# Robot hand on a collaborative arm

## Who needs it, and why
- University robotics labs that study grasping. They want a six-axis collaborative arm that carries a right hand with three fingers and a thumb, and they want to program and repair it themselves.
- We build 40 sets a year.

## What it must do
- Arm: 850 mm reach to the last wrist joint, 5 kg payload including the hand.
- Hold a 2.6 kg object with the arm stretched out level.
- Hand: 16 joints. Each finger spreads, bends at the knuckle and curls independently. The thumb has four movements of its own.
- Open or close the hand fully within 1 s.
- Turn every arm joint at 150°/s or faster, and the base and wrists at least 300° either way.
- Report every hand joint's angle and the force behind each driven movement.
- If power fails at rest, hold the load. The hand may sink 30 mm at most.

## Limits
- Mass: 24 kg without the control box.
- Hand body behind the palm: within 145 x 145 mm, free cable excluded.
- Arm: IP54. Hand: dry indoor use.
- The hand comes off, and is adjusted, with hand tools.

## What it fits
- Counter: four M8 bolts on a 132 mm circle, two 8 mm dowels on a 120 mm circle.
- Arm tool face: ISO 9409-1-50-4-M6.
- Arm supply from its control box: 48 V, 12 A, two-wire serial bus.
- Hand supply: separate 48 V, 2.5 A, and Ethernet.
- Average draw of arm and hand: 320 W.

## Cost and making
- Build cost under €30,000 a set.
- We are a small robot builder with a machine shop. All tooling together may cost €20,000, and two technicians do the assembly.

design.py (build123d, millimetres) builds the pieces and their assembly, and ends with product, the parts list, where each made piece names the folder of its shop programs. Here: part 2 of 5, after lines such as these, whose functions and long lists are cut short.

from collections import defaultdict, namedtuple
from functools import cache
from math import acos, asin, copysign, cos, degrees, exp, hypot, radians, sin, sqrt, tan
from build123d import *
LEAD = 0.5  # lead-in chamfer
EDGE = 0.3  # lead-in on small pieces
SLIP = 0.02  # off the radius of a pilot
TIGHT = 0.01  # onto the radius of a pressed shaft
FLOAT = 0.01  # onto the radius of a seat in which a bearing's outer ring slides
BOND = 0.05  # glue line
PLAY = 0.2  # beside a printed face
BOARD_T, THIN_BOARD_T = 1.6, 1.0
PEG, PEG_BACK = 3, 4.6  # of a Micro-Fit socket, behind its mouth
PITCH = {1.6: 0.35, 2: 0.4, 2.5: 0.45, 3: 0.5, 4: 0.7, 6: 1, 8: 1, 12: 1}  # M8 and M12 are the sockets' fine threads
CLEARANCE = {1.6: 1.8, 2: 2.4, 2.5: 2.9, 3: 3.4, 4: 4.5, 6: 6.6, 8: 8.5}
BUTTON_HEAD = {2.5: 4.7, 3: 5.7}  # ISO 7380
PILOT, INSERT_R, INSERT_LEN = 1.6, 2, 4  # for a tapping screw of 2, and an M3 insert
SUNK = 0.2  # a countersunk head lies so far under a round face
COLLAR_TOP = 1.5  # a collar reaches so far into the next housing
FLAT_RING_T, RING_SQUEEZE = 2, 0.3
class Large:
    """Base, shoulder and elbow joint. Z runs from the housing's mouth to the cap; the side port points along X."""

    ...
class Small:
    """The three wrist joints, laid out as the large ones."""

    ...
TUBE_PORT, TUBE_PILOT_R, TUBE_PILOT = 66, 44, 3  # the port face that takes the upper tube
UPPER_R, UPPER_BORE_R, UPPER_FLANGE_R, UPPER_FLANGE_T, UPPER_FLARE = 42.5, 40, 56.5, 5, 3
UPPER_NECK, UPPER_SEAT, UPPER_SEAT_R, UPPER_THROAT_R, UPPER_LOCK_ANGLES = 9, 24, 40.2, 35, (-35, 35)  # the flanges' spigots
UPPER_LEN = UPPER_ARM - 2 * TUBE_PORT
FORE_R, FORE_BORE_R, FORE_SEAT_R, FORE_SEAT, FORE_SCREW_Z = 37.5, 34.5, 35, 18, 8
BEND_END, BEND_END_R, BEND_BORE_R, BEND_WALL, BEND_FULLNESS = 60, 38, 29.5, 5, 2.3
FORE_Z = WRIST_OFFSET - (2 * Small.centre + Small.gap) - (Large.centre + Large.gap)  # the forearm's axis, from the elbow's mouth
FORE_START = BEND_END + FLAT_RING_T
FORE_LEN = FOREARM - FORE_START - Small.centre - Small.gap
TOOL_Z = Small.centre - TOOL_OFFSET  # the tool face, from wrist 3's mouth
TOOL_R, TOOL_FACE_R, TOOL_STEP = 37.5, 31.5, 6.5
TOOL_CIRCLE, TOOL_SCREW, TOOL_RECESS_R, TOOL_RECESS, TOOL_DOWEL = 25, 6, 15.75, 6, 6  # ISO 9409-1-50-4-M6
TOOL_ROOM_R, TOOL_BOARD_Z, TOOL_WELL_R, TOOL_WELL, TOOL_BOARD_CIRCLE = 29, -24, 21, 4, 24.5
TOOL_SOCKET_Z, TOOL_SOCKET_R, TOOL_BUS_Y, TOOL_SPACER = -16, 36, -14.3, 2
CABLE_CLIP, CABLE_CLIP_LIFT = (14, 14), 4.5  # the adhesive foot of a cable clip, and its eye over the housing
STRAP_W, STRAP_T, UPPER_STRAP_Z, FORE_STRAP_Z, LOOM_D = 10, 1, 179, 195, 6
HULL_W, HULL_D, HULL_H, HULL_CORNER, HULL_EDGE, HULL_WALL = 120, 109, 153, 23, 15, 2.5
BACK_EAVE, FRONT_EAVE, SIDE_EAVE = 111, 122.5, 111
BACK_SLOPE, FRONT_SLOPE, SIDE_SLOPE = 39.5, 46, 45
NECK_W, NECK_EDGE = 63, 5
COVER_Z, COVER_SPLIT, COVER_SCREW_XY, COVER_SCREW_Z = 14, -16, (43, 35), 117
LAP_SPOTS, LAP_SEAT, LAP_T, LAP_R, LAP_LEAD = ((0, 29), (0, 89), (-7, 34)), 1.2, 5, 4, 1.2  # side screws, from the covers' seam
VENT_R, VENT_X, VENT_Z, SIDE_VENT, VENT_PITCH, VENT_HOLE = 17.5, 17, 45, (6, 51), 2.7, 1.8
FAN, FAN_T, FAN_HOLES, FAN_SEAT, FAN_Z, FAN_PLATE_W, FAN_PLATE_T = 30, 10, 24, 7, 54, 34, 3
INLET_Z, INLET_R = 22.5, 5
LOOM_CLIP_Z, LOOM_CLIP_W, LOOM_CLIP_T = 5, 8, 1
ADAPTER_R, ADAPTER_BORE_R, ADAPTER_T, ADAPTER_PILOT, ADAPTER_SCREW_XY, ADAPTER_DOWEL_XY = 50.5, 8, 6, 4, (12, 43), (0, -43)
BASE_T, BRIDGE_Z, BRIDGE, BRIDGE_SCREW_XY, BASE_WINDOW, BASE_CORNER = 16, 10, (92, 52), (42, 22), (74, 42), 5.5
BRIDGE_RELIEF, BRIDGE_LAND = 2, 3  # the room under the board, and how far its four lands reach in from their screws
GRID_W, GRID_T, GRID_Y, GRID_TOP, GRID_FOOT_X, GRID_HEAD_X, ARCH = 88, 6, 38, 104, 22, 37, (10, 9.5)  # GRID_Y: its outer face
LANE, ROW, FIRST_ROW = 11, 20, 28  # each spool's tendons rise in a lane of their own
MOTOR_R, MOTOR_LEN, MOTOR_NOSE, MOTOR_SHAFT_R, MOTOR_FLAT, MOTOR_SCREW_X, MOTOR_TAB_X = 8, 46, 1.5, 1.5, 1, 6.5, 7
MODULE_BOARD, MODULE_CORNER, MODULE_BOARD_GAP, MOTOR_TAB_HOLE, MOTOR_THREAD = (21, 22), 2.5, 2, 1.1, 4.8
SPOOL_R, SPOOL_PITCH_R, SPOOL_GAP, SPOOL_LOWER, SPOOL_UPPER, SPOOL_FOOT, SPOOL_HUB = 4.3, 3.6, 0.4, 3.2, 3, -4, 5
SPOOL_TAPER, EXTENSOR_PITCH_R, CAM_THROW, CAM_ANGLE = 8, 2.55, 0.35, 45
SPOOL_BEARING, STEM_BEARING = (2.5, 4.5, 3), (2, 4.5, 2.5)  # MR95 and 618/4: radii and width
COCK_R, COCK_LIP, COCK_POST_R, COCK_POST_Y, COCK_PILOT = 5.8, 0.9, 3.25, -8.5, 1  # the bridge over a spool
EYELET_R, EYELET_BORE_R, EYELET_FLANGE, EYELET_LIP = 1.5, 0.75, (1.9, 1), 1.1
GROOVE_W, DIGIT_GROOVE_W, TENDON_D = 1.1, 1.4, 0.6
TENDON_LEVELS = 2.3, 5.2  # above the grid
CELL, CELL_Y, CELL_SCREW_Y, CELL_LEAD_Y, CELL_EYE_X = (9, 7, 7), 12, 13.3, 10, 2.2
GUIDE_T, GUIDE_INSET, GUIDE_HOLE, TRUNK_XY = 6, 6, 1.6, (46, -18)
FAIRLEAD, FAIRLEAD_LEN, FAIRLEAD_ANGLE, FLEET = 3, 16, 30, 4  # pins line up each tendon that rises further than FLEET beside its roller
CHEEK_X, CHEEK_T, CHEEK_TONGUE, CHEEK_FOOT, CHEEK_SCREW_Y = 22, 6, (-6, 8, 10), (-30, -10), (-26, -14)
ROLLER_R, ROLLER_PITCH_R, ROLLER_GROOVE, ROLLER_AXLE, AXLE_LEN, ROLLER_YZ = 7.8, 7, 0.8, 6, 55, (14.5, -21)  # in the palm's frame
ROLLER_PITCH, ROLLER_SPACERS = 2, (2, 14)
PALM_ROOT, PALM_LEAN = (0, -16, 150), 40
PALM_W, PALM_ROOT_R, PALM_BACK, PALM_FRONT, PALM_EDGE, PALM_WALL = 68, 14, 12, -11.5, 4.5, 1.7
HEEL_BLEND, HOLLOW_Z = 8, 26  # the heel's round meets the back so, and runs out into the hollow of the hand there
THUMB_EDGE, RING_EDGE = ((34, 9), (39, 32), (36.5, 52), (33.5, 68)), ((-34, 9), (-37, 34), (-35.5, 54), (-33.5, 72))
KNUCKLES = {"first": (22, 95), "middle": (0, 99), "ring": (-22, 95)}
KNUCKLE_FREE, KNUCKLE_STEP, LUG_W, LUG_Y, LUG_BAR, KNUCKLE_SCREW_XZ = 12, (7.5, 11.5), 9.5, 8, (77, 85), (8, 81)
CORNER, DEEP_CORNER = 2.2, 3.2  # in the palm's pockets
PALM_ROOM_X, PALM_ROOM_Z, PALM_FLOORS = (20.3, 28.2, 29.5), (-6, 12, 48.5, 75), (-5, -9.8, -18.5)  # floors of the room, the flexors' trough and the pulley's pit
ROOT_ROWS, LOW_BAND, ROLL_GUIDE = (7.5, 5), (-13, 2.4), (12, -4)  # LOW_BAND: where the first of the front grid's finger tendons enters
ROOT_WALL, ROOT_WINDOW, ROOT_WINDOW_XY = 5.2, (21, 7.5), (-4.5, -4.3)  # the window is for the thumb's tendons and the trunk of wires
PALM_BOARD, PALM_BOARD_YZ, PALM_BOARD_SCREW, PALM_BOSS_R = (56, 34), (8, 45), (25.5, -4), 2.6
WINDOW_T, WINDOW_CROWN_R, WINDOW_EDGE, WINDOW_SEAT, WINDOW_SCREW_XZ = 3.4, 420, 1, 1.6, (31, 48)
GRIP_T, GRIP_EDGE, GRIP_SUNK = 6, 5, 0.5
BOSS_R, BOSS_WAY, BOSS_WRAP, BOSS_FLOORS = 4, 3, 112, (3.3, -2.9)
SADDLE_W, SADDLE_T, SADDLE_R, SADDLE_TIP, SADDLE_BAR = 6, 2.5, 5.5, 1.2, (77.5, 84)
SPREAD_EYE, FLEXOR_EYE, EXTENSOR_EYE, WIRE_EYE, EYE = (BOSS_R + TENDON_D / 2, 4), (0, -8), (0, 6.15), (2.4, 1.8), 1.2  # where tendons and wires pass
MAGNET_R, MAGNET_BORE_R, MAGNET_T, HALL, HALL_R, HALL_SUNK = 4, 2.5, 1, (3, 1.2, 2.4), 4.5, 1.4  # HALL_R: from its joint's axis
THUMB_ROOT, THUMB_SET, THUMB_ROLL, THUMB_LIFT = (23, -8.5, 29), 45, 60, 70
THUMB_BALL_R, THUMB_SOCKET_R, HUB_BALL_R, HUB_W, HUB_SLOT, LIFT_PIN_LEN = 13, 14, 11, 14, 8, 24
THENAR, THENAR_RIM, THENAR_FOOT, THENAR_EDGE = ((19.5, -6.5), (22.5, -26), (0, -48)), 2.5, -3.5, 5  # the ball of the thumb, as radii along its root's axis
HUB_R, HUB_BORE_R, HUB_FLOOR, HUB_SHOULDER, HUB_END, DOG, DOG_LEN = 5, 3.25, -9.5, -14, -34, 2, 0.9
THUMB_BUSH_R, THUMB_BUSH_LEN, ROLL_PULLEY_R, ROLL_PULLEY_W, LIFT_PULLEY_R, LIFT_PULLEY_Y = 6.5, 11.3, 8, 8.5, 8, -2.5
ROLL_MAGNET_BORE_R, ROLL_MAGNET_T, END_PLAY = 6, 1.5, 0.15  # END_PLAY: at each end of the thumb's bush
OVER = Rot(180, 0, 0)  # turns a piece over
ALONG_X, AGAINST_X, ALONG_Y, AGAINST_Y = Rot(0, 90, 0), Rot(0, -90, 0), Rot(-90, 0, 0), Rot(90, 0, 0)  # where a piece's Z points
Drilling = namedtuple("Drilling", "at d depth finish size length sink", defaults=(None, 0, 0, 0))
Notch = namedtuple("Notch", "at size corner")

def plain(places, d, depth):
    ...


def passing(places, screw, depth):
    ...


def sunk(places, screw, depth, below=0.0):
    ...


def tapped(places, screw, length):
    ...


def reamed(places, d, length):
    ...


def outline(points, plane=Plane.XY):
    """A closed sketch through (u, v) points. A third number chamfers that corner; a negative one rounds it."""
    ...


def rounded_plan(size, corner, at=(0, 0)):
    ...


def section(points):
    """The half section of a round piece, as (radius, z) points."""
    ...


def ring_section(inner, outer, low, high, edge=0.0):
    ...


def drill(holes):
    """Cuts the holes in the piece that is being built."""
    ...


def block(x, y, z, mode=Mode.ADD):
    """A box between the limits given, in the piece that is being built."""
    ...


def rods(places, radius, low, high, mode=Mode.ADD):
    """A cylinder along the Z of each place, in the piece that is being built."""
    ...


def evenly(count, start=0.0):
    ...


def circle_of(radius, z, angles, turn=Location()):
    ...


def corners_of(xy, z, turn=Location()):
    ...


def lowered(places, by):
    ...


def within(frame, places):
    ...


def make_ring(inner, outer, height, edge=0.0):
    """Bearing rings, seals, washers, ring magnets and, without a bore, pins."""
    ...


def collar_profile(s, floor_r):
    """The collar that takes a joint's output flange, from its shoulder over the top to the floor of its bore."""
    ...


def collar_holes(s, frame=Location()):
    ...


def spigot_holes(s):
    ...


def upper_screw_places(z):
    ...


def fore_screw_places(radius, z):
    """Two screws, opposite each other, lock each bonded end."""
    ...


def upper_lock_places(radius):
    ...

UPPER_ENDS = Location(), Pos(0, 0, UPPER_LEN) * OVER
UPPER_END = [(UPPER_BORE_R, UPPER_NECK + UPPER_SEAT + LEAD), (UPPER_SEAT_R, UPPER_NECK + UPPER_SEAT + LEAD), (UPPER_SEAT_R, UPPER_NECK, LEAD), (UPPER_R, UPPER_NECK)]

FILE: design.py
UPPER_SECTION = UPPER_END + [(r, UPPER_LEN - z, *corner) for r, z, *corner in reversed(UPPER_END)]
UPPER_SEATS = [within(end, upper_screw_places(UPPER_FLANGE_T)) for end in UPPER_ENDS]
UPPER_HOLES = sunk([end * at for end in UPPER_ENDS for at in upper_lock_places(UPPER_R)], 3, UPPER_R - UPPER_SEAT_R, SUNK / 2)
UPPER_FLANGE_SECTION = [(UPPER_THROAT_R, -TUBE_PILOT), (TUBE_PILOT_R - SLIP, -TUBE_PILOT, LEAD), (TUBE_PILOT_R - SLIP, 0), (UPPER_FLANGE_R, 0, EDGE),
                        (UPPER_FLANGE_R, UPPER_FLANGE_T, 1), (UPPER_R, UPPER_FLANGE_T, -UPPER_FLARE), (UPPER_R, UPPER_NECK), (UPPER_SEAT_R - BOND, UPPER_NECK),
                        (UPPER_SEAT_R - BOND, UPPER_NECK + UPPER_SEAT, LEAD), (UPPER_THROAT_R, UPPER_NECK + UPPER_SEAT)]
UPPER_FLANGE_HOLES = sunk(UPPER_SEATS[0], Large.screw, UPPER_FLANGE_T) + tapped(upper_lock_places(UPPER_SEAT_R), 3, 7)


@cache
def make_upper_tube():
    with BuildPart() as tube:
        revolve(section(UPPER_SECTION), Axis.Z)
        drill(UPPER_HOLES)
    return tube.part


@cache
def make_upper_flange():
    """Its spigot is bonded into the upper tube."""
    with BuildPart() as flange:
        revolve(section(UPPER_FLANGE_SECTION), Axis.Z)
        drill(UPPER_FLANGE_HOLES)
    return flange.part


FORE_FRAME = Pos(FORE_START, 0, FORE_Z) * ALONG_X  # the tube, in the bend's frame
FORE_END = [(FORE_BORE_R, FORE_SEAT), (FORE_SEAT_R, FORE_SEAT), (FORE_SEAT_R, 0, LEAD), (FORE_R, 0, EDGE)]
FORE_SECTION = FORE_END + [(r, FORE_LEN - z, *corner) for r, z, *corner in reversed(FORE_END)]
FORE_HOLES = sunk(fore_screw_places(FORE_R, FORE_SCREW_Z) + fore_screw_places(FORE_R, FORE_LEN - FORE_SCREW_Z), 3, FORE_R - FORE_SEAT_R, SUNK)


@cache
def make_forearm_tube():
    with BuildPart() as tube:
        revolve(section(FORE_SECTION), Axis.Z)
        drill(FORE_HOLES)
    return tube.part


@cache
def bend_body(hollow):
    """Round sections that fan through a right angle from the elbow's face to the forearm tube; hollow gives the cored room."""
    steps, sections = 8, []
    for k in range(steps + 1):
        share, turn = k / steps, radians(90 * k / steps)
        across, down = (cos(turn), sin(turn)) if k < steps else (0, 1)
        drop = -FORE_Z - Large.gap
        crotch = Vector(BEND_END - (BEND_END - Large.port_r) * across, 0, -Large.gap - (drop - BEND_END_R) * down)
        back = Vector(BEND_END - (BEND_END + Large.port_r) * across ** (2 / BEND_FULLNESS), 0, -Large.gap - (drop + BEND_END_R) * down ** (2 / BEND_FULLNESS))
        wall = BEND_WALL + (Large.port_r - BEND_MOUTH_R - BEND_WALL) * (1 - share) ** 3 + (BEND_END_R - BEND_BORE_R - BEND_WALL) * share ** 3
        span = crotch - back
        with BuildSketch(Plane((crotch + back) / 2, x_dir=span, z_dir=span.cross(Vector(0, 1, 0)))) as disc:
            Circle(span.length / 2 - wall * hollow)
        sections.append(disc.sketch)
    with BuildPart() as body:
        loft(sections)
    return body.part


BEND_MOUTH_R = Large.spigot_r - 2  # as cored
BEND_SPIGOT = [(BEND_BORE_R, -FLAT_RING_T), (FORE_SEAT_R - BOND, -FLAT_RING_T), (FORE_SEAT_R - BOND, FORE_SEAT, EDGE), (BEND_BORE_R, FORE_SEAT)]
BEND_HOLES = collar_holes(Large) + tapped(within(FORE_FRAME, fore_screw_places(FORE_SEAT_R, FORE_SCREW_Z)), 3, 7)


@cache
def make_elbow_bend():
    with BuildPart() as bend:
        add(bend_body(hollow=False))
        add(bend_body(hollow=True), mode=Mode.SUBTRACT)
        revolve(section(collar_profile(Large, 0)[:-1]), Axis.Z)
        revolve(FORE_FRAME * section(BEND_SPIGOT), Axis((0, 0, FORE_Z), (1, 0, 0)))
        drill(BEND_HOLES)
    return bend.part


FITTING_R = Small.spigot_r - Small.spigot_play
FITTING_SECTION = [(Small.recess_r, 0.3 - Small.gap, EDGE), (FITTING_R, 0.3 - Small.gap, LEAD), (FITTING_R, COLLAR_TOP),
                   (FORE_SEAT_R - BOND, COLLAR_TOP), (FORE_SEAT_R - BOND, FORE_SEAT, EDGE), (BEND_BORE_R, FORE_SEAT, LEAD),
                   (BEND_BORE_R, COLLAR_TOP + 3), (Small.recess_r, COLLAR_TOP + 3, LEAD)]
FITTING_HOLES = spigot_holes(Small) + tapped(fore_screw_places(FORE_SEAT_R, FORE_SCREW_Z), 3, 7)


def make_tube_ring():
    return make_ring(FORE_SEAT_R - BOND, FORE_R, FLAT_RING_T)


@cache
def make_tube_fitting():
    """Joins the forearm tube to the collar of wrist 1"""
    with BuildPart() as fitting:
        revolve(section(FITTING_SECTION), Axis.Z)
        drill(FITTING_HOLES)
    return fitting.part


TOOL_FACE = Pos(0, 0, TOOL_Z) * OVER
TOOL_SOCKET = Rot(0, 0, 90) * Pos(TOOL_SOCKET_R, 0, TOOL_SOCKET_Z) * ALONG_X
TOOL_SOCKET_SEAT_R = 7
TOOL_RELIEF, TOOL_RELIEF_R = Pos(0, TOOL_BUS_Y - 9.2, TOOL_BOARD_Z), 5  # under the pins of the bus socket
TOOL_SECTION = [(0, TOOL_Z + TOOL_RECESS), (TOOL_RECESS_R, TOOL_Z + TOOL_RECESS), (TOOL_RECESS_R, TOOL_Z, LEAD), (TOOL_FACE_R, TOOL_Z, LEAD),
                (TOOL_FACE_R, TOOL_Z + TOOL_STEP), (TOOL_R, TOOL_Z + TOOL_STEP, 2), (TOOL_R, -Small.gap), *collar_profile(Small, TOOL_ROOM_R),
                (TOOL_ROOM_R, TOOL_BOARD_Z), (TOOL_WELL_R, TOOL_BOARD_Z), (TOOL_WELL_R, TOOL_BOARD_Z - TOOL_WELL), (0, TOOL_BOARD_Z - TOOL_WELL)]


def tool_screw_places(z):
    return circle_of(TOOL_CIRCLE, z, evenly(4, 45))


def tool_dowel_place(z):
    return circle_of(TOOL_CIRCLE, z, [270])


TOOL_HOLES = (tapped(within(TOOL_FACE, tool_screw_places(0)), TOOL_SCREW, 9.5) + reamed(within(TOOL_FACE, tool_dowel_place(0)), TOOL_DOWEL, 6)
              + tapped(circle_of(TOOL_BOARD_CIRCLE, TOOL_BOARD_Z, evenly(2)), 2.5, 5.5) + tapped([TOOL_SOCKET], 8, TOOL_SOCKET_R - TOOL_ROOM_R + 2)
              + collar_holes(Small))


@cache
def make_tool_flange():
    with BuildPart() as flange:
        revolve(section(TOOL_SECTION), Axis.Z)
        rods([TOOL_SOCKET], TOOL_SOCKET_SEAT_R, 0, 5, Mode.SUBTRACT)
        rods([TOOL_RELIEF], TOOL_RELIEF_R, -TOOL_WELL, 0, Mode.SUBTRACT)
        drill(TOOL_HOLES)
    return flange.part


@cache
def make_tool_board():
    """Gives the tool socket its 24 V and its inputs and outputs"""
    with BuildPart() as board:
        with BuildSketch():
            Circle(TOOL_ROOM_R - 1)
            with PolarLocations(TOOL_BOARD_CIRCLE, 2):
                Circle(1.35, mode=Mode.SUBTRACT)
            with Locations((0, TOOL_BUS_Y - PEG_BACK)):
                Circle(PEG / 2, mode=Mode.SUBTRACT)
        extrude(amount=BOARD_T)
    return board.part


def strap_loop(tube_r, out):
    """Drawn taut round the tube and round the loom, which it presses onto the tube along X."""
    reach, big, small = tube_r + LOOM_D / 2 - RING_SQUEEZE, tube_r + out, LOOM_D / 2 + out
    turn = acos((big - small) / reach)
    with BuildSketch() as loop:
        with BuildLine():
            on_tube = ThreePointArc((big * cos(turn), big * sin(turn)), (-big, 0), (big * cos(turn), -big * sin(turn)))
            on_loom = ThreePointArc((reach + small * cos(turn), small * sin(turn)), (reach + small, 0), (reach + small * cos(turn), -small * sin(turn)))
            Line(on_tube @ 0, on_loom @ 0)
            Line(on_tube @ 1, on_loom @ 1)
        make_face()
    return loop.sketch


@cache
def make_strap(tube_r):
    with BuildPart() as strap:
        extrude(strap_loop(tube_r, STRAP_T), STRAP_W / 2, both=True)
        extrude(strap_loop(tube_r, 0), STRAP_W / 2, both=True, mode=Mode.SUBTRACT)
    return strap.part


def clip_eye(s, slant):
    return Pos(s.radius + CABLE_CLIP_LIFT, 0) * Rot(slant, 0, 0)


@cache
def make_cable_clip(s, slant):
    """Stuck to the back of a housing, whose curve its foot takes; its eye is swivelled to the loom's slant"""
    width, height = CABLE_CLIP
    with BuildPart() as clip:
        add(Pos(0, 0, -height / 2) * Rot(0, 0, 180) * make_ring(s.radius, s.radius + LOOM_CLIP_T, height))
        block((0, 2 * s.radius), (-width / 2, width / 2), (-height, height), Mode.INTERSECT)
        rods([clip_eye(s, slant)], LOOM_D / 2 + LOOM_CLIP_T, -LOOM_CLIP_W / 2, LOOM_CLIP_W / 2)
        rods([clip_eye(s, slant)], LOOM_D / 2, -LOOM_CLIP_W / 2, LOOM_CLIP_W / 2, Mode.SUBTRACT)
    return clip.part


# ================================================================ Hand: forearm
BACK, FRONT = 1, -1
PALM = Pos(PALM_ROOT) * Rot(-PALM_LEAN, 0, 0)
GUIDE_TOP = GRID_TOP + GUIDE_T
FINGER_AXES = [f"{finger} {axis}" for finger in ("ring", "middle", "first") for axis in ("knuckle", "curl", "spread")]
GRID_AXES = {BACK: [*FINGER_AXES[:6], "first spread"], FRONT: ["thumb end", "thumb curl", "thumb lift", "first knuckle", "first curl", "thumb roll"]}  # lane by lane along X


def grid_frame(side):
    """A grid's outer face: Z points out of it, Y toward the palm."""
    return Rot(0, 0, 90 + 90 * side) * Pos(0, -GRID_Y, 0) * AGAINST_Y


def module_places(side):
    """The rows of the two grids take turns, so that their motors pass each other."""
    count = len(GRID_AXES[side])
    return [Pos(-side * LANE * (k - (count - 1) / 2), FIRST_ROW + ROW * (2 * (k % 2) + (side == FRONT))) for k in range(count)]


def hull_plan(inset, rounded=True):
    with BuildSketch() as plan:
        Rectangle(HULL_W - 2 * inset, HULL_D - 2 * inset)
        chamfer(plan.vertices(), HULL_CORNER - inset * (2 - sqrt(2)))
        if rounded:
            fillet(plan.vertices(), HULL_EDGE - inset)
    return plan.sketch


def roof_plane(turn, reach, eave, slope, inset):
    return Plane(Rot(0, 0, turn) * Pos(reach, 0, eave) * Rot(0, slope, 0)).offset(-inset)


@cache
def hull(inset):
    """The forearm's skin, or the room inside it: a rounded octagon under a hipped roof, with a neck that meets the palm."""
    slopes = (90, HULL_D / 2, BACK_EAVE, BACK_SLOPE), (270, HULL_D / 2, FRONT_EAVE, FRONT_SLOPE)
    hips = (0, HULL_W / 2, SIDE_EAVE, SIDE_SLOPE), (180, HULL_W / 2, SIDE_EAVE, SIDE_SLOPE)
    with BuildPart() as neck:
        block((inset - NECK_W / 2, NECK_W / 2 - inset), (-HULL_D, HULL_D), (FRONT_EAVE + NECK_EDGE, 2 * HULL_H))
        for slope in slopes:
            split(bisect_by=roof_plane(*slope, inset), keep=Keep.BOTTOM)
        fillet([e for e in neck.edges() if abs((e % 0).Z) > 0.1], NECK_EDGE - inset)
    with BuildPart() as skin:
        extrude(hull_plan(HULL_EDGE, rounded=False), HULL_H)
        for slope in slopes + hips:
            split(bisect_by=roof_plane(*slope, HULL_EDGE), keep=Keep.BOTTOM)
        offset(amount=HULL_EDGE - inset)
        add(neck.part)
    return skin.part


def vent_places(frame):
    """A round field of holes in a honeycomb pattern."""
    reach = int(VENT_R / VENT_PITCH * 1.2) + 1
    spots = [(VENT_PITCH * (i + j % 2 / 2), VENT_PITCH * j * sqrt(3) / 2) for i in range(-reach, reach + 1) for j in range(-reach, reach + 1)]
    return [frame * Pos(x, y) for x, y in spots if hypot(x, y) < VENT_R - 1.4]


def fan_frame(side):
    """On the edges of the grids, Z pointing out to the side vent."""
    return Pos(side * GRID_W / 2, SIDE_VENT[0], FAN_Z) * Rot(0, 90 * side, 0)


LAP_SCREWS = [Pos(k * HULL_W / 2, COVER_SPLIT + y, z) * Rot(0, 90 * k, 0) for k in (1, -1) for y, z in LAP_SPOTS]
INLET = Pos(0, HULL_D / 2 - HULL_WALL, INLET_Z) * ALONG_Y


def fan_screw_places(z):
    return corners_of((FAN_HOLES / 2, FAN_HOLES / 2), z)


def fan_plate_screw_places(z):
    return [Pos(0, k * (GRID_Y - GRID_T / 2) - SIDE_VENT[0], z) for k in (1, -1)]


@cache
def hull_shell():
    with BuildPart() as palm_way:
        rods([ALONG_X], PALM_ROOT_R + LEAD, -PALM_W / 2 - LEAD, PALM_W / 2 + LEAD)
        block((-PALM_W, PALM_W), (-PALM_W, PALM_W), (0, PALM_W))
        split(bisect_by=Plane.XZ.offset(-PALM_BACK - LEAD))
    with BuildPart() as room:
        add(hull(HULL_WALL))
        rods(corners_of(COVER_SCREW_XY, GUIDE_TOP), 4.5, 0, 30, Mode.SUBTRACT)
    with BuildPart() as shell:
        add(hull(0))
        add(room.part, mode=Mode.SUBTRACT)
        split(bisect_by=Plane.XY.offset(COVER_Z))
        add(PALM * palm_way.part, mode=Mode.SUBTRACT)
        rods(corners_of(COVER_SCREW_XY, COVER_SCREW_Z), 3.1, 0, 30, Mode.SUBTRACT)
        drill(passing(corners_of(COVER_SCREW_XY, COVER_SCREW_Z), 3, COVER_SCREW_Z - GUIDE_TOP))
    return shell.part


@cache
def make_cover(side):
    vents = [at for k in (1, -1) for at in vent_places(Pos(k * VENT_X, side * (HULL_D / 2 - HULL_WALL), VENT_Z) * Rot(90 * side, 0, 0))]
    with BuildPart() as cover:
        add(hull_shell())
        split(bisect_by=Plane((0, COVER_SPLIT, 0), z_dir=(0, side, 0)))
        if side == BACK:
            for k in (1, -1):
                wall = HULL_W / 2 - HULL_WALL
                for y, z in LAP_SPOTS:
                    tip, root = COVER_SPLIT + y - LAP_R - LAP_LEAD, COVER_SPLIT + 2 * LAP_R
                    tab = [(wall - LAP_T, tip), (wall - PLAY - LAP_LEAD, tip), (wall - PLAY, tip + 2 * LAP_LEAD), (wall - PLAY, COVER_SPLIT), (wall, COVER_SPLIT), (wall, root), (wall - LAP_T, root)]
                    extrude(outline([(k * u, v) for u, v in tab], Plane.XY.offset(z)), LAP_R, both=True)
                vents += vent_places(Pos(k * wall, *SIDE_VENT) * Rot(0, -90 * k, 0))
            drill(plain(lowered(LAP_SCREWS, HULL_WALL), 2 * (INSERT_R + BOND), LAP_T + 1))
            rods([INLET], INLET_R, -1, HULL_WALL + 1, Mode.SUBTRACT)
        rods(LAP_SCREWS, CLEARANCE[3] / 2, -HULL_WALL, 0, Mode.SUBTRACT)
        rods(LAP_SCREWS, BUTTON_HEAD[3] / 2 + PLAY, -LAP_SEAT, 0, Mode.SUBTRACT)
        rods(vents, VENT_HOLE / 2, -HULL_WALL - 1, 1.5, Mode.SUBTRACT)
    return cover.part


ADAPTER_SECTION = [(ADAPTER_BORE_R, -ADAPTER_PILOT), (TOOL_RECESS_R - SLIP, -ADAPTER_PILOT, LEAD), (TOOL_RECESS_R - SLIP, 0), (ADAPTER_R - BOND, 0, EDGE),
                   (ADAPTER_R - BOND, ADAPTER_T, LEAD), (ADAPTER_BORE_R, ADAPTER_T)]
ADAPTER_SCREWS = corners_of(ADAPTER_SCREW_XY, 0, OVER)
ADAPTER_DOWEL = Pos(*ADAPTER_DOWEL_XY, ADAPTER_T)  # lets the hand go on one way only
ADAPTER_HOLES = (sunk(tool_screw_places(ADAPTER_T), TOOL_SCREW, ADAPTER_T, SUNK) + reamed(tool_dowel_place(ADAPTER_T), TOOL_DOWEL, ADAPTER_T + 0.5)
                 + sunk(ADAPTER_SCREWS, 4, ADAPTER_T) + reamed([ADAPTER_DOWEL], 3 - 2 * TIGHT, ADAPTER_T + 0.5))


@cache
def make_adapter():
    """Mates with ISO 9409-1-50-4-M6 and lies sunk in the base plate"""
    with BuildPart() as adapter:
        revolve(section(ADAPTER_SECTION), Axis.Z)
        drill(ADAPTER_HOLES)
    return adapter.part


GRID_FOOT_SCREWS = corners_of((GRID_FOOT_X, GRID_Y - GRID_T / 2), ADAPTER_T, OVER)
GRID_HEAD_SCREWS = corners_of((GRID_HEAD_X, GRID_Y - GRID_T / 2), GUIDE_TOP)
BASE_POCKET = BRIDGE[0] + 3, BRIDGE[1] + 3
BASE_RELIEFS = (BASE_POCKET[0], 2 * (BRIDGE_SCREW_XY[1] - BRIDGE_LAND)), (2 * (BRIDGE_SCREW_XY[0] - BRIDGE_LAND), BASE_POCKET[1])
RELIEF_CORNER = 2.2
LOOM_CLIP = Pos(-HULL_W / 2, 0, LOOM_CLIP_Z) * AGAINST_X
LOOM_CLIP_EYE = Pos(LOOM_CLIP_W, 0, LOOM_D / 2 + LOOM_CLIP_T) * ALONG_Y
BASE_HOLES = (tapped(lowered(ADAPTER_SCREWS, ADAPTER_T), 4, BASE_T - ADAPTER_T + 1.5) + sunk(GRID_FOOT_SCREWS, 3, BASE_T - ADAPTER_T, SUNK)
              + tapped(corners_of(BRIDGE_SCREW_XY, BRIDGE_Z), 2.5, BRIDGE_Z - ADAPTER_T + 1) + plain([ADAPTER_DOWEL * OVER], 3.1, 4) + tapped([LOOM_CLIP], 3, 5.5))


@cache
def make_base_plate():
    with BuildPart() as plate:
        extrude(hull_plan(0), COVER_Z)
        extrude(hull_plan(HULL_WALL + PLAY), BASE_T)
        rods([Location()], ADAPTER_R, 0, ADAPTER_T, Mode.SUBTRACT)
        extrude(Pos(0, 0, BRIDGE_Z) * rounded_plan(BASE_POCKET, BASE_CORNER), BASE_T, mode=Mode.SUBTRACT)
        for size in BASE_RELIEFS:
            extrude(Pos(0, 0, BRIDGE_Z) * rounded_plan(size, RELIEF_CORNER), -BRIDGE_RELIEF, mode=Mode.SUBTRACT)
        extrude(rounded_plan(BASE_WINDOW, BASE_CORNER), BASE_T, mode=Mode.SUBTRACT)
        drill(BASE_HOLES)
    return plate.part


def motor_screw_places(z):
    return [Pos(k * MOTOR_SCREW_X, 0, z) for k in (1, -1)]


def arch_points(spare=0.0):
    half, top = ARCH[0] / 2 + spare, BASE_T + ARCH[1] + spare
    return [(-half, BASE_T), (-half, top, 0.5 - half), (half, top, 0.5 - half), (half, BASE_T)]


def grid_plan(side):
    return outline([(-GRID_W / 2, BASE_T, 1), *(arch_points() if side == BACK else []), (GRID_W / 2, BASE_T, 1), (GRID_W / 2, GRID_TOP, 1), (-GRID_W / 2, GRID_TOP, 1)])


CORD_GRIP_Z, CORD_GRIP_R = BASE_T + ARCH[1] / 2, 3.1


@cache
def make_cord_grip():
    """The loom's strain relief: the back grid's arch squeezes it onto the loom as the grid is screwed down. Drawn as cut"""
    with BuildPart() as grip:
        extrude(outline(arch_points(RING_SQUEEZE)), GRID_T, dir=(0, 0, 1))
        rods([Pos(0, CORD_GRIP_Z)], CORD_GRIP_R, 0, GRID_T, Mode.SUBTRACT)
    return grip.part


def grid_airways(side):
    """Air holes that face the boards of the other grid's modules."""
    return [Pos(-at.position.X, at.position.Y + 1.5) for at in module_places(-side)]


def lower_pitch(axis):
    return EXTENSOR_PITCH_R if axis.endswith("knuckle") else SPOOL_PITCH_R


def cell_places(side):
    """Each load cell stands midway between its two tendons, so that it deflects both alike."""
    return [at * Pos((lower_pitch(axis) - SPOOL_PITCH_R) / 2, 0) for axis, at in zip(GRID_AXES[side], module_places(side))]


def post_places(side):
    return [at * Pos(0, COCK_POST_Y) for at in module_places(side)]


def grid_holes(side):
    modules, cells = module_places(side), cell_places(side)
    holes = reamed(modules, 7, GRID_T + 0.5) + plain(grid_airways(side), 9, GRID_T + 0.5)
    holes += passing([at * screw for at in modules for screw in motor_screw_places(0)], 1.6, GRID_T)
    holes += tapped([at * Pos(0, CELL_SCREW_Y) for at in cells], 2, GRID_T + 1) + tapped(post_places(side), 2.5, GRID_T + 1)
    holes += [Drilling(at * Pos(0, CELL_LEAD_Y), 2.2, GRID_T + 0.5, sink=2.8) for at in cells]
    holes += tapped([Pos(k * GRID_W / 2, FAN_Z, -GRID_T / 2) * Rot(0, 90 * k, 0) for k in (1, -1)], 2.5, 5.8)
    holes += tapped([Pos(k * GRID_FOOT_X, BASE_T, -GRID_T / 2) * AGAINST_Y for k in (1, -1)], 3, 7.5)
    return holes + tapped([Pos(k * GRID_HEAD_X, GRID_TOP, -GRID_T / 2) * ALONG_Y for k in (1, -1)], 3, 7.5)


@cache
def make_grid(side):
    """Motors are centred by their noses on its inner face; the spools' bearings and bridges sit in its outer face"""
    with BuildPart() as grid:
        extrude(grid_plan(side), GRID_T, dir=(0, 0, -1))
        rods(module_places(side), SPOOL_BEARING[1] + FLOAT, -SPOOL_BEARING[2], 0, Mode.SUBTRACT)
        rods(post_places(side), COCK_POST_R, -COCK_PILOT, 0, Mode.SUBTRACT)
        drill(grid_holes(side))
    return grid.part


def guide_eye(axis, k):
    """Where a tendon passes the guide plate; k is 1 for the lower spool's, -1 for the upper's."""
    side = BACK if axis in GRID_AXES[BACK] else FRONT
    x = cell_places(side)[GRID_AXES[side].index(axis)].position.X
    return Pos((grid_frame(side) * Pos(x + k * CELL_EYE_X, GUIDE_TOP, TENDON_LEVELS[k < 0])).position)


ROLLED, UNROLLED = ([(axis, k * side) for axis in GRID_AXES[side] if axis in FINGER_AXES for k in (1, -1)] for side in (BACK, FRONT))


def root_hole(axis, k):
    """Where a finger's tendon enters the palm: from the back grid in line with its own roller, from the front grid under the rollers."""
    if (axis, k) in ROLLED:
        return ROLLER_SPACERS[0] - CHEEK_X + ROLLER_PITCH * (ROLLED.index((axis, k)) + 0.5), ROOT_ROWS[k > 0]
    return LOW_BAND[0] + 2 * ROLLER_PITCH * UNROLLED.index((axis, k)), LOW_BAND[1]


def fairlead(axis, k):
    """The pin round which a tendon of the back grid turns into its roller's plane, if it needs one."""
    lane = root_hole(axis, k)[0]
    aside = guide_eye(axis, k).position.X - lane
    if abs(aside) > FLEET:
        return Pos(lane + copysign(FAIRLEAD + TENDON_D, aside) / 2, GRID_Y + sum(TENDON_LEVELS) / 2 - abs(aside) / tan(radians(FAIRLEAD_ANGLE)), GUIDE_TOP)


CHEEK_SCREWS = [Pos(k * (CHEEK_X + CHEEK_T / 2), y, GRID_TOP) * OVER for k in (1, -1) for y in CHEEK_SCREW_Y]
CHEEK_DOWELS = [Pos(k * (CHEEK_X + CHEEK_T / 2), sum(CHEEK_SCREW_Y) / 2, GUIDE_TOP) for k in (1, -1)]
EYELETS = [guide_eye(axis, k) for axes in GRID_AXES.values() for axis in axes for k in (1, -1)]
FAIRLEADS = [at for strand in ROLLED if (at := fairlead(*strand))]
GUIDE_HOLES = (plain(EYELETS, 2 * (EYELET_R + BOND), GUIDE_T + 0.5) + reamed(FAIRLEADS + CHEEK_DOWELS, FAIRLEAD - 2 * TIGHT, GUIDE_T + 0.5)
               + sunk(GRID_HEAD_SCREWS, 3, GUIDE_T, SUNK) + tapped(corners_of(COVER_SCREW_XY, GUIDE_TOP), 3, GUIDE_T + 1)
               + passing([at * Pos(0, 0, -GUIDE_T) * OVER for at in CHEEK_SCREWS], 3, GUIDE_T) + [Drilling(Pos(*TRUNK_XY, GUIDE_TOP), 6, GUIDE_T + 0.5, sink=7.5)])


@cache
def make_guide_plate():
    """Ties the grids together and turns the tendons toward the palm"""
    with BuildPart() as plate:
        extrude(Pos(0, 0, GRID_TOP) * hull_plan(GUIDE_INSET), GUIDE_T)
        drill(GUIDE_HOLES)
    return plate.part


@cache
def make_eyelet(length, radius=EYELET_R, bore_r=EYELET_BORE_R, flange=EYELET_FLANGE, lip=EYELET_LIP):
    """A tendon turns over its rounded mouth"""
    flange_r, flange_t = flange
    with BuildPart() as eyelet:
        revolve(section([(bore_r, -length, (bore_r - radius) / 1.5), (radius, -length), (radius, 0), (flange_r, 0), (flange_r, flange_t), (bore_r, flange_t, -lip)]), Axis.Z)
    return eyelet.part


FAN_PLATE_HOLES = tapped(fan_screw_places(FAN_PLATE_T), 2.5, FAN_PLATE_T + 1) + passing(fan_plate_screw_places(FAN_PLATE_T), 2.5, FAN_PLATE_T)


def fan_plate_plan():
    with BuildSketch() as plan:
        add(rounded_plan((FAN_PLATE_W, 2 * (GRID_Y + 1)), 3, (0, -SIDE_VENT[0])))
        Circle(FAN / 2 - 1.5, mode=Mode.SUBTRACT)
    return plan.sketch


@cache
def make_fan_plate():
    """Spans the two grids, so that the covers come off without a lead"""
    with BuildPart() as plate:
        extrude(fan_plate_plan(), FAN_PLATE_T)
        drill(FAN_PLATE_HOLES)
    return plate.part


def leaning(y, z):
    """A point of the palm's side view in the forearm's side view."""
    return tuple((PALM * Pos(0, y, z)).position)[1:]


PALM_SCREW_YZ = [(sum(CHEEK_TONGUE[:2]) / 2, z) for z in (-5, 5)]

CHEEK_HOLES = (tapped([Pos(*leaning(*at), CHEEK_T) for at in PALM_SCREW_YZ], 3, CHEEK_T + 1) + reamed([Pos(*leaning(*ROLLER_YZ), CHEEK_T)], ROLLER_AXLE - 2 * TIGHT, CHEEK_T + 0.5)
               + tapped([Pos(y, GUIDE_TOP, CHEEK_T / 2) * AGAINST_Y for y in CHEEK_SCREW_Y], 3, 7.5)
               + reamed([Pos(sum(CHEEK_SCREW_Y) / 2, GUIDE_TOP, CHEEK_T / 2) * AGAINST_Y], 3 + SLIP, 4.5))


def cheek_plan():
    front, back, top = CHEEK_TONGUE
    roller_z = leaning(*ROLLER_YZ)[1]
    return outline([(CHEEK_FOOT[0], GUIDE_TOP), (CHEEK_FOOT[1], GUIDE_TOP), (CHEEK_FOOT[1], roller_z + 5, -2), (*leaning(back, -PALM_ROOT_R - 1), -1.6),
                    (*leaning(back, top), 1), (*leaning(front, top), 1), (*leaning(front, -PALM_ROOT_R - 0.5), -3)])


@cache
def make_wrist_cheek():
    """Two of these stand on the guide plate and carry the palm and the rollers' axle"""
    with BuildPart() as cheek:
        extrude(cheek_plan(), CHEEK_T, dir=(0, 0, 1))
        drill(CHEEK_HOLES)
    return cheek.part


def groove(rim_r, pitch_r, z, width=GROOVE_W):
    root = pitch_r - TENDON_D / 2
    return [(rim_r, z - width / 2), (root, z - width / 2), (root, z + width / 2), (rim_r, z + width / 2)]


ROLLER_W, ROLLER_BORE_R = ROLLER_PITCH - 2 * BOND, (ROLLER_AXLE + 0.03) / 2
ROLLER_SECTION = [(ROLLER_BORE_R, -ROLLER_W / 2), (ROLLER_R, -ROLLER_W / 2), *groove(ROLLER_R, ROLLER_PITCH_R, 0, ROLLER_GROOVE), (ROLLER_R, ROLLER_W / 2), (ROLLER_BORE_R, ROLLER_W / 2)]


@cache
def make_roller():
    with BuildPart() as roller:
        revolve(section(ROLLER_SECTION), Axis.Z)
    return roller.part


def make_roller_spacer(length):
    return make_ring(ROLLER_AXLE / 2 + BOND, ROLLER_AXLE / 2 + 2, length)


SPOOL_SPLIT = SPOOL_GAP + SPOOL_LOWER
SPOOL_TOP = SPOOL_SPLIT + SPOOL_UPPER
STEM_BEARING_Z = SPOOL_TOP + EDGE
STEM_TOP = STEM_BEARING_Z + STEM_BEARING[2]
CONE_R = STEM_BEARING[0] + BOND


def on_the_cone(z):
    return CONE_R + (STEM_BEARING_Z - z) * tan(radians(SPOOL_TAPER)), z


def tendon_hole(z, depth, turn=Location()):
    """Through a groove's flange; the tendon is tied off in it."""
    return plain([Pos(0, 0.9 - SPOOL_R, z) * turn], 0.8, depth)


def lower_spool_section():
    journal_r, stem_r, shoulder_r = SPOOL_BEARING[0] + TIGHT / 4, STEM_BEARING[0] - FLOAT, SPOOL_BEARING[0] + 0.4
    return [(0, SPOOL_FOOT), (journal_r, SPOOL_FOOT, 0.2), (journal_r, 0), (shoulder_r, 0), (shoulder_r, SPOOL_GAP), (SPOOL_R, SPOOL_GAP),
            *groove(SPOOL_R, SPOOL_PITCH_R, TENDON_LEVELS[0]), (SPOOL_R, SPOOL_SPLIT), on_the_cone(SPOOL_SPLIT), on_the_cone(SPOOL_TOP - EDGE), (stem_r, SPOOL_TOP),
            (stem_r, STEM_TOP - EDGE, 0.2), (0, STEM_TOP - EDGE)]


def shaft_plan(play=0.0):
    """The gear motor's D shaft, 3 with a flat at 2.5."""
    with BuildSketch() as plan:
        Circle(MOTOR_SHAFT_R + play)
        split(bisect_by=Plane.YZ.offset(MOTOR_FLAT + play), keep=Keep.BOTTOM)
    return plan.sketch


SHAFT_PLAY = 0.03
LOWER_SPOOL_HOLES = ([Drilling(Pos(0, 0, STEM_TOP - EDGE), 2.5 - PITCH[2.5], STEM_TOP - SPOOL_FOOT, "tap", 2.5, 5.8)]
                     + tendon_hole(SPOOL_GAP, 1.6, OVER))
UPPER_SPOOL_SECTION = [on_the_cone(SPOOL_SPLIT + EDGE), (SPOOL_R, SPOOL_SPLIT + EDGE), *groove(SPOOL_R, SPOOL_PITCH_R, TENDON_LEVELS[1]),
                       (SPOOL_R, SPOOL_TOP), (CONE_R + 0.7, SPOOL_TOP), (CONE_R + 0.7, STEM_BEARING_Z), on_the_cone(STEM_BEARING_Z)]
UPPER_SPOOL_HOLES = tendon_hole(SPOOL_TOP, 1.2)


EXTENSOR_CAM = Rot(0, 0, CAM_ANGLE) * Pos(CAM_THROW, 0, TENDON_LEVELS[0] - GROOVE_W / 2)


def lower_spool(cam=None):
    with BuildPart() as spool:
        revolve(section(lower_spool_section()), Axis.Z)
        if cam:
            add(cam * make_ring(EXTENSOR_PITCH_R - TENDON_D / 2, SPOOL_R, GROOVE_W), mode=Mode.SUBTRACT)
        extrude(Pos(0, 0, SPOOL_FOOT) * shaft_plan(SHAFT_PLAY), SPOOL_HUB, mode=Mode.SUBTRACT)
        drill(LOWER_SPOOL_HOLES)
    return spool.part


@cache
def make_lower_spool():
    """Runs in a bearing on each side of the tendons, so that the motor's shaft, in its D bore, only turns it. It winds the first tendon"""
    return lower_spool()


@cache
def make_extensor_spool():
    """The lower spool of a finger's knuckle. The flexor lifts off the joint and travels 17.5 at a growing rate, the extensor 12.2. The groove is an eccentric
    that pays the extensor out in step, within 0.15 either way, so that the tendons' own stretch holds their 30 N within 4 N"""
    return lower_spool(EXTENSOR_CAM)


@cache
def make_upper_spool():
    """Winds the second tendon. It is turned until both pull 30 N; the top screw then locks it on the cone through the bearing's inner ring"""
    with BuildPart() as spool:
        revolve(section(UPPER_SPOOL_SECTION), Axis.Z)
        drill(UPPER_SPOOL_HOLES)
    return spool.part


COCK_SEAT_Z = STEM_TOP + 0.1
COCK_TOP = COCK_SEAT_Z + COCK_LIP
COCK_SCREW = Pos(0, COCK_POST_Y, COCK_TOP)
COCK_HOLES = passing([Pos(0, COCK_POST_Y, -COCK_PILOT) * OVER], 2.5, COCK_TOP + COCK_PILOT) + plain([Pos(0, 0, COCK_SEAT_Z) * OVER], 7.5, COCK_LIP + 0.5)


def cock_plan():
    lean = asin((COCK_R - COCK_POST_R + SLIP) / -COCK_POST_Y)
    with BuildSketch() as plan:
        with BuildLine():
            head = CenterArc((0, 0), COCK_R, -degrees(lean), 180 + 2 * degrees(lean))
            foot = CenterArc((0, COCK_POST_Y), COCK_POST_R - SLIP, 180 + degrees(lean), 180 - 2 * degrees(lean))
            Line(head @ 1, foot @ 0)
            Line(foot @ 1, head @ 0)
        make_face()
    return plan.sketch


@cache
def make_spool_bridge():
    """Holds a spool's outer bearing; its post stands in a seat of the grid"""
    with BuildPart() as bridge:
        extrude(Pos(0, 0, STEM_BEARING_Z) * cock_plan(), COCK_TOP - STEM_BEARING_Z)
        rods([Pos(0, COCK_POST_Y)], COCK_POST_R - SLIP, -COCK_PILOT, STEM_BEARING_Z)
        rods([Location()], STEM_BEARING[1] + FLOAT, STEM_BEARING_Z, COCK_SEAT_Z, Mode.SUBTRACT)
        drill(COCK_HOLES)
    return bridge.part


MOTOR_END = -GRID_T - MOTOR_LEN
MODULE_BOARD_Z = MOTOR_END - MODULE_BOARD_GAP
SHAFT_ROOT = -GRID_T - 7


@cache
def make_gearmotor():
    """Planetary head and brushed motor with two solder tabs"""
    joint_z, nose_r, nose_z = MOTOR_END + 26, 3.5 - FLOAT, MOTOR_NOSE - GRID_T
    with BuildPart() as motor:
        revolve(section([(0, MOTOR_END), (MOTOR_R, MOTOR_END, LEAD), (MOTOR_R, joint_z - EDGE), (MOTOR_R - EDGE, joint_z), (MOTOR_R, joint_z + EDGE), (MOTOR_R, -GRID_T, EDGE),
                         (nose_r, -GRID_T), (nose_r, nose_z), (MOTOR_SHAFT_R + SLIP, nose_z), (MOTOR_SHAFT_R + SLIP, SHAFT_ROOT), (0, SHAFT_ROOT)]), Axis.Z)
        rods([Pos(k * MOTOR_TAB_X, 0, MOTOR_END) for k in (1, -1)], 0.45, -MODULE_BOARD_GAP - THIN_BOARD_T - 0.5, 0)
        drill(tapped(motor_screw_places(-GRID_T), 1.6, MOTOR_THREAD))
    return motor.part


@cache
def make_gearmotor_shaft():
    with BuildPart() as shaft:
        revolve(section(ring_section(0, MOTOR_SHAFT_R, SHAFT_ROOT, SPOOL_FOOT + SPOOL_HUB - EDGE, 0.2)), Axis.Z)
        block((MOTOR_FLAT, 2), (-2, 2), (SPOOL_FOOT - EDGE, SPOOL_HUB), Mode.SUBTRACT)
    return shaft.part


@cache
def make_load_cell():
    """A gauged beam with two eyes, which deflect the tendons and feel the difference of their pull"""
    with BuildPart() as cell:
        extrude(rounded_plan(CELL[:2], 1, (0, CELL_Y)), CELL[2])
        rods([Pos(k * CELL_EYE_X, CELL_Y, level) * ALONG_Y for k, level in zip((1, -1), TENDON_LEVELS)], EYE / 2, -CELL[1], CELL[1], Mode.SUBTRACT)
        drill(passing([Pos(0, CELL_SCREW_Y, CELL[2])], 2, CELL[2]))
    return cell.part


@cache
def make_fan():
    with BuildPart() as fan:
        extrude(rounded_plan((FAN, FAN), 3), FAN_T)
        rods([Location()], FAN / 2 - 1, 0, FAN_T, Mode.SUBTRACT)
        rods([Location()], FAN / 4, 0.5, FAN_T)
        with Locations(circle_of(FAN / 3, FAN_T / 2 - 0.3, evenly(7), Rot(35, 0, 0))):
            Box(FAN / 4 - 1, 6, 0.7)
        with Locations(circle_of(FAN / 3 + 0.5, FAN_T - 0.5, evenly(4, 45))):
            Box(FAN / 4 + 1, 1.5, 1)
        drill(plain(fan_screw_places(FAN_T), 3.2, FAN_T))
        rods(fan_screw_places(FAN_SEAT), 2.4, 0, FAN_T, Mode.SUBTRACT)
    return fan.part


@cache
def make_insert():
    with BuildPart() as insert:
        revolve(section(ring_section(1.5, INSERT_R, -INSERT_LEN, 0)), Axis.Z)
    return insert.part


@cache
def make_grommet():
    bore, lip = LOOM_D / 2, INLET_R + 1.2
    with BuildPart() as grommet:
        revolve(section([(bore, -1), (lip, -1, EDGE), (lip, 0), (INLET_R, 0), (INLET_R, HULL_WALL), (lip, HULL_WALL),
                         (lip, HULL_WALL + 1, EDGE), (bore, HULL_WALL + 1, LEAD)]), Axis.Z)
    return grommet.part


@cache
def make_loom_clip():
    """Holds the loom to the side of the base plate, and takes the pull of its loop"""
    half = LOOM_CLIP_W / 2
    with BuildPart() as clip:
        rods([LOOM_CLIP_EYE], LOOM_D / 2 + LOOM_CLIP_T, -half, half)
        rods([Location()], half, 0, 2 * LOOM_CLIP_T)
        block((0, LOOM_CLIP_W), (-half, half), (0, 2 * LOOM_CLIP_T))
        rods([LOOM_CLIP_EYE], LOOM_D / 2, -half, half, Mode.SUBTRACT)
        drill(passing([Pos(0, 0, 2 * LOOM_CLIP_T)], 3, 2 * LOOM_CLIP_T))
    return clip.part


def circuit_board(size, corner, thickness, holes=(), hole=0.0):
    with BuildPart() as board:
        with BuildSketch() as plan:
            Rectangle(*size)
            chamfer(plan.vertices(), corner)
            with Locations(*holes):
                Circle(hole / 2, mode=Mode.SUBTRACT)
        extrude(amount=thickness)
    return board.part


@cache
def make_bridge_board():
    """Takes in 48 V and Ethernet; feeds modules, fans and palm"""
    return circuit_board(BRIDGE, 2, BOARD_T, corners_of(BRIDGE_SCREW_XY, 0), 2.7)


@cache
def make_module_board():
    """One motor's bridge, force amplifier and CAN node, soldered to the motor's tabs"""
    return circuit_board(MODULE_BOARD, MODULE_CORNER, THIN_BOARD_T, [(k * MOTOR_TAB_X, 0) for k in (1, -1)], MOTOR_TAB_HOLE)


def palm_board_screws(z):
    return [Pos(k * PALM_BOARD_SCREW[0], PALM_BOARD_SCREW[1], z) for k in (1, -1)]


@cache
def make_palm_board():
    return circuit_board(PALM_BOARD, 1.5, THIN_BOARD_T, palm_board_screws(0), 2.2)


@cache
def make_digit_board(digit):
    """Reads the three Hall sensors of a digit"""
    return circuit_board(digit.board, 0.8, THIN_BOARD_T, [(digit.screw_z - digit.board_z, 0)], 2.2)


# ================================================================ Hand: palm
THUMB = Pos(THUMB_ROOT) * Rot(0, THUMB_SET, 0)
THUMB_ROLLED, THUMB_SWEEP = THUMB * Rot(0, 0, -THUMB_ROLL), (12, THUMB_LIFT)  # the thumb rolled in toward the fingers, and its lifts there
THUMB_LIFTED = THUMB * Rot(0, 0, 50) * Rot(THUMB_LIFT, 0, 0)  # rolled out and fully lifted
PULLEY_TOP = HUB_SHOULDER - THUMB_BUSH_LEN
PALM_SIDE_SCREWS = [Pos(k * PALM_W / 2, y, z) * Rot(0, 90 * k, 0) for k in (1, -1) for y, z in PALM_SCREW_YZ]
PALM_BOARD_FRAME = Pos(0, *PALM_BOARD_YZ) * ALONG_Y
ROLL_MAGNET_Z = PULLEY_TOP - PLAY - ROLL_MAGNET_T
ROLL_SENSOR = THUMB * Plane((0, PALM_FLOORS[2] - THUMB_ROOT[1], ROLL_MAGNET_Z), (0, 0, 1), (1, 0, 0)).location
SENSOR_PIN = Pos(ROLL_SENSOR.position) * ALONG_Y  # acetal takes no glue: the sensor is bonded to the end of a pin in the pit's floor
SADDLE_Y = BOSS_FLOORS[1] - PLAY
LUG_FRAME, SADDLE_FRAME = Pos(0, PALM_BACK) * AGAINST_Y, Pos(0, SADDLE_Y) * AGAINST_Y  # the plates' back faces: Y toward the tips, Z into them
GRIP_FRAME, WINDOW_FRAME = Pos(0, PALM_FRONT + GRIP_SUNK) * AGAINST_Y, LUG_FRAME * Rot(0, 180, 0)
WINDOW_SCREWS = [Pos(k * WINDOW_SCREW_XZ[0], WINDOW_SCREW_XZ[1], WINDOW_SEAT) for k in (1, -1)]
WINDOW_POCKET = Notch(Pos(0, PALM_BOARD_YZ[1]), PALM_BOARD, DEEP_CORNER)
KNUCKLE_SCREWS = [Pos(k * KNUCKLE_SCREW_XZ[0], KNUCKLE_SCREW_XZ[1]) * OVER for k in (1, -1)]


def spread_sensor(finger):
    """In the back of the lug, just on the wrist's side of the magnet on the knuckle's trunnion."""
    x, z = KNUCKLES[finger]
    return Pos(x, PALM_BACK - HALL_SUNK, z - MAGNET_R - 2) * Rot(0, 0, 180)


def palm_level(y):
    """For sketches in (x, z); they are extruded toward the front."""
    return Plane.XZ.offset(-y)


def palm_side():
    """The round heel, the flat back and the hollow front."""
    end, lean = KNUCKLES["middle"][1], acos((PALM_BACK - HEEL_BLEND) / (PALM_ROOT_R - HEEL_BLEND))
    with BuildSketch(Plane.YZ) as side:
        with BuildLine():
            heel = CenterArc((0, 0), PALM_ROOT_R, 180, 180 - degrees(lean))
            blend = JernArc(heel @ 1, heel % 1, HEEL_BLEND, degrees(lean))
            Polyline(blend @ 1, (PALM_BACK, end), (PALM_FRONT, end), (PALM_FRONT, HOLLOW_Z))
            hollow = TangentArc((PALM_FRONT, HOLLOW_Z), ((PALM_FRONT - PALM_ROOT_R) / 2, HOLLOW_Z / 2), tangent=(0, -1))
            TangentArc(hollow @ 1, heel @ 0, tangent=hollow % 1)
        make_face()
    return side.sketch


def palm_plan():
    low, high = -PALM_ROOT_R - 1, KNUCKLES["middle"][1] + 1
    with BuildSketch(Plane.XZ) as plan:
        with BuildLine():
            for edge in (THUMB_EDGE, RING_EDGE):
                Spline(*edge, tangents=((0, 1), (0, 1)))
            for k, z in ((0, low), (-1, high)):
                Polyline(THUMB_EDGE[k], (THUMB_EDGE[k][0], z), (RING_EDGE[k][0], z), RING_EDGE[k])
        make_face()
    return plan.sketch


def thenar():
    """The ball of the thumb: a barrel round its root, with a rounded rim and a flat toward the wrist."""
    rim, belly, end = THENAR
    with BuildPart() as ball:
        with BuildSketch(Plane(THUMB * Rot(0, 0, 90) * AGAINST_Y)) as half:
            with BuildLine():
                TangentArc(belly, rim, tangent=(0, 1))
                foot = JernArc(belly, (0, -1), belly[1] - end[1], -90)
                Polyline(foot @ 1, end, (0, rim[1]), rim)
            make_face()
            fillet(half.vertices().sort_by_distance((*rim, 0))[0], THENAR_RIM)
        revolve(axis=THUMB.z_axis)
        split(bisect_by=Plane.XY.offset(THENAR_FOOT))
        fillet(ball.faces().filter_by(Axis.Z)[0].edges(), THENAR_EDGE)
        split(bisect_by=palm_level(PALM_BACK - PALM_EDGE))
    return ball.part


def thumb_way(spare):
    """The socket that the thumb moves in, and the scoop in which it swings toward the fingers; with spare, the outside of their wall."""
    radius, swing = THUMB_SOCKET_R + spare, THUMB_SOCKET_R - 2.1 + spare
    with BuildPart() as way:
        revolve(THUMB * Rot(0, 0, -90) * section([(0, -radius), (radius, -radius, FLOAT - radius), (radius, PALM_W), (0, PALM_W)]), THUMB.z_axis)
        for lift in THUMB_SWEEP:
            rods([THUMB_ROLLED * Rot(lift, 0, 0)], swing, 0, PALM_W)
        sector = [(0, 0), *[(-PALM_W * sin(radians(lift)), PALM_W * cos(radians(lift))) for lift in THUMB_SWEEP]]
        extrude(THUMB_ROLLED * outline(sector, Plane.YZ), swing - FLOAT, both=True)
    return way.part


def mirrored(half):
    return [*half, *[(-x, *rest) for x, *rest in reversed(half)]]


def palm_room():
    """Open to the back; the tendons fan out in it, under the board"""
    (narrow, wide, wider), (root, shoulder, trough, end), (floor, trough_floor, _) = PALM_ROOM_X, PALM_ROOM_Z, PALM_FLOORS
    boss_x, boss_z = PALM_BOARD_SCREW[0] - PALM_BOSS_R, PALM_BOARD_YZ[1] - PALM_BOARD_SCREW[1]
    neck, mouth = [(narrow, root, -CORNER), (narrow, shoulder, -CORNER)], [(wider, end - 8, -5), (wider, end, -CORNER)]
    with BuildPart() as room:
        extrude(outline(mirrored([*neck, (wide, shoulder + wide - narrow, -5), (wide, end - 12, -5), *mouth]), palm_level(PALM_BACK)), PALM_BACK - PALM_BOARD_YZ[0], dir=(0, -1, 0))
        below = [*neck, (boss_x, shoulder + boss_x - narrow, -CORNER), (boss_x, boss_z + PALM_BOSS_R, -5), *mouth]
        extrude(outline(mirrored(below), palm_level(PALM_BOARD_YZ[0])), PALM_BOARD_YZ[0] - floor, dir=(0, -1, 0))
        extrude(outline(mirrored([(narrow, trough, -5), (SADDLE_REACH + LEAD, end, -CORNER)]), palm_level(floor)), floor - trough_floor, dir=(0, -1, 0))
        add(thumb_way(PALM_WALL), mode=Mode.SUBTRACT)
        with BuildSketch(Plane(THUMB)):
            SlotCenterPoint((narrow, 0), (0, 0), 2 * (THUMB_BUSH_R + 2.5))
        extrude(amount=PULLEY_TOP, mode=Mode.SUBTRACT)
        block((ROLL_GUIDE[0], PALM_W), (floor, THUMB_ROOT[1] + THUMB_BUSH_R + 2.5), (root, 0), Mode.SUBTRACT)
    return room.part


def pulley_pit():
    """The plans of the roll pulley's pit and of the well between it and the root"""
    spot = lambda x, z: tuple((THUMB * Pos(x, 0, z)).position)[::2]
    reach, low = ROLL_PULLEY_R + 4.5, THENAR_FOOT + 2
    near, far, end = spot(reach + 5, PULLEY_TOP), spot(-reach, PULLEY_TOP), spot(-reach, HUB_END - 3)
    pit = [near, far, end, (end[0] + 7, low), (near[0], low)]
    well = [near, far, end, (ROOT_WINDOW_XY[0] - ROOT_WINDOW[0] / 2 - DEEP_CORNER, PALM_ROOM_Z[0]), (near[0] + near[1] - PALM_ROOM_Z[0], PALM_ROOM_Z[0])]
    pit[0] = near[0] + near[1] - low, low
    return [[(*corner, -DEEP_CORNER) for corner in plan] for plan in (pit[:-1], well[1:])]


# A ceramic eyelet lines each mouth at which a tendon turns, on both sides of the root's wall and of the knuckles' wall
FINGER_EYES = SPREAD_EYE, (-SPREAD_EYE[0], SPREAD_EYE[1]), FLEXOR_EYE, EXTENSOR_EYE, (0, 0)
ROOT_FACE = PALM_ROOM_Z[0] - ROOT_WALL
ROOT_HOLES = [root_hole(*strand) for strand in ROLLED + UNROLLED]
INNER_EYELETS = [("Palm eyelet", [Pos(*xy, PALM_ROOM_Z[0]) for xy in ROOT_HOLES[1:]]), ("Knuckle eyelet", [Pos(*ROLL_GUIDE, PALM_ROOM_Z[0])]),
                 ("Palm eyelet", [Pos(x + u, v, PALM_ROOM_Z[3]) * OVER for x, _ in KNUCKLES.values() for u, v in FINGER_EYES])]
OUTER_EYELETS = [("Palm eyelet", [Pos(x, y, ROOT_FACE) * OVER for x, y in ROOT_HOLES if y < ROOT_ROWS[0]]), ("Knuckle eyelet", [Pos(*ROLL_GUIDE, ROOT_FACE) * OVER]),
                 ("Palm eyelet", [Pos(x, FLEXOR_EYE[1], z - KNUCKLE_FREE) for x, z in KNUCKLES.values()])]
SADDLE_REACH = KNUCKLES["first"][0] + SADDLE_W / 2
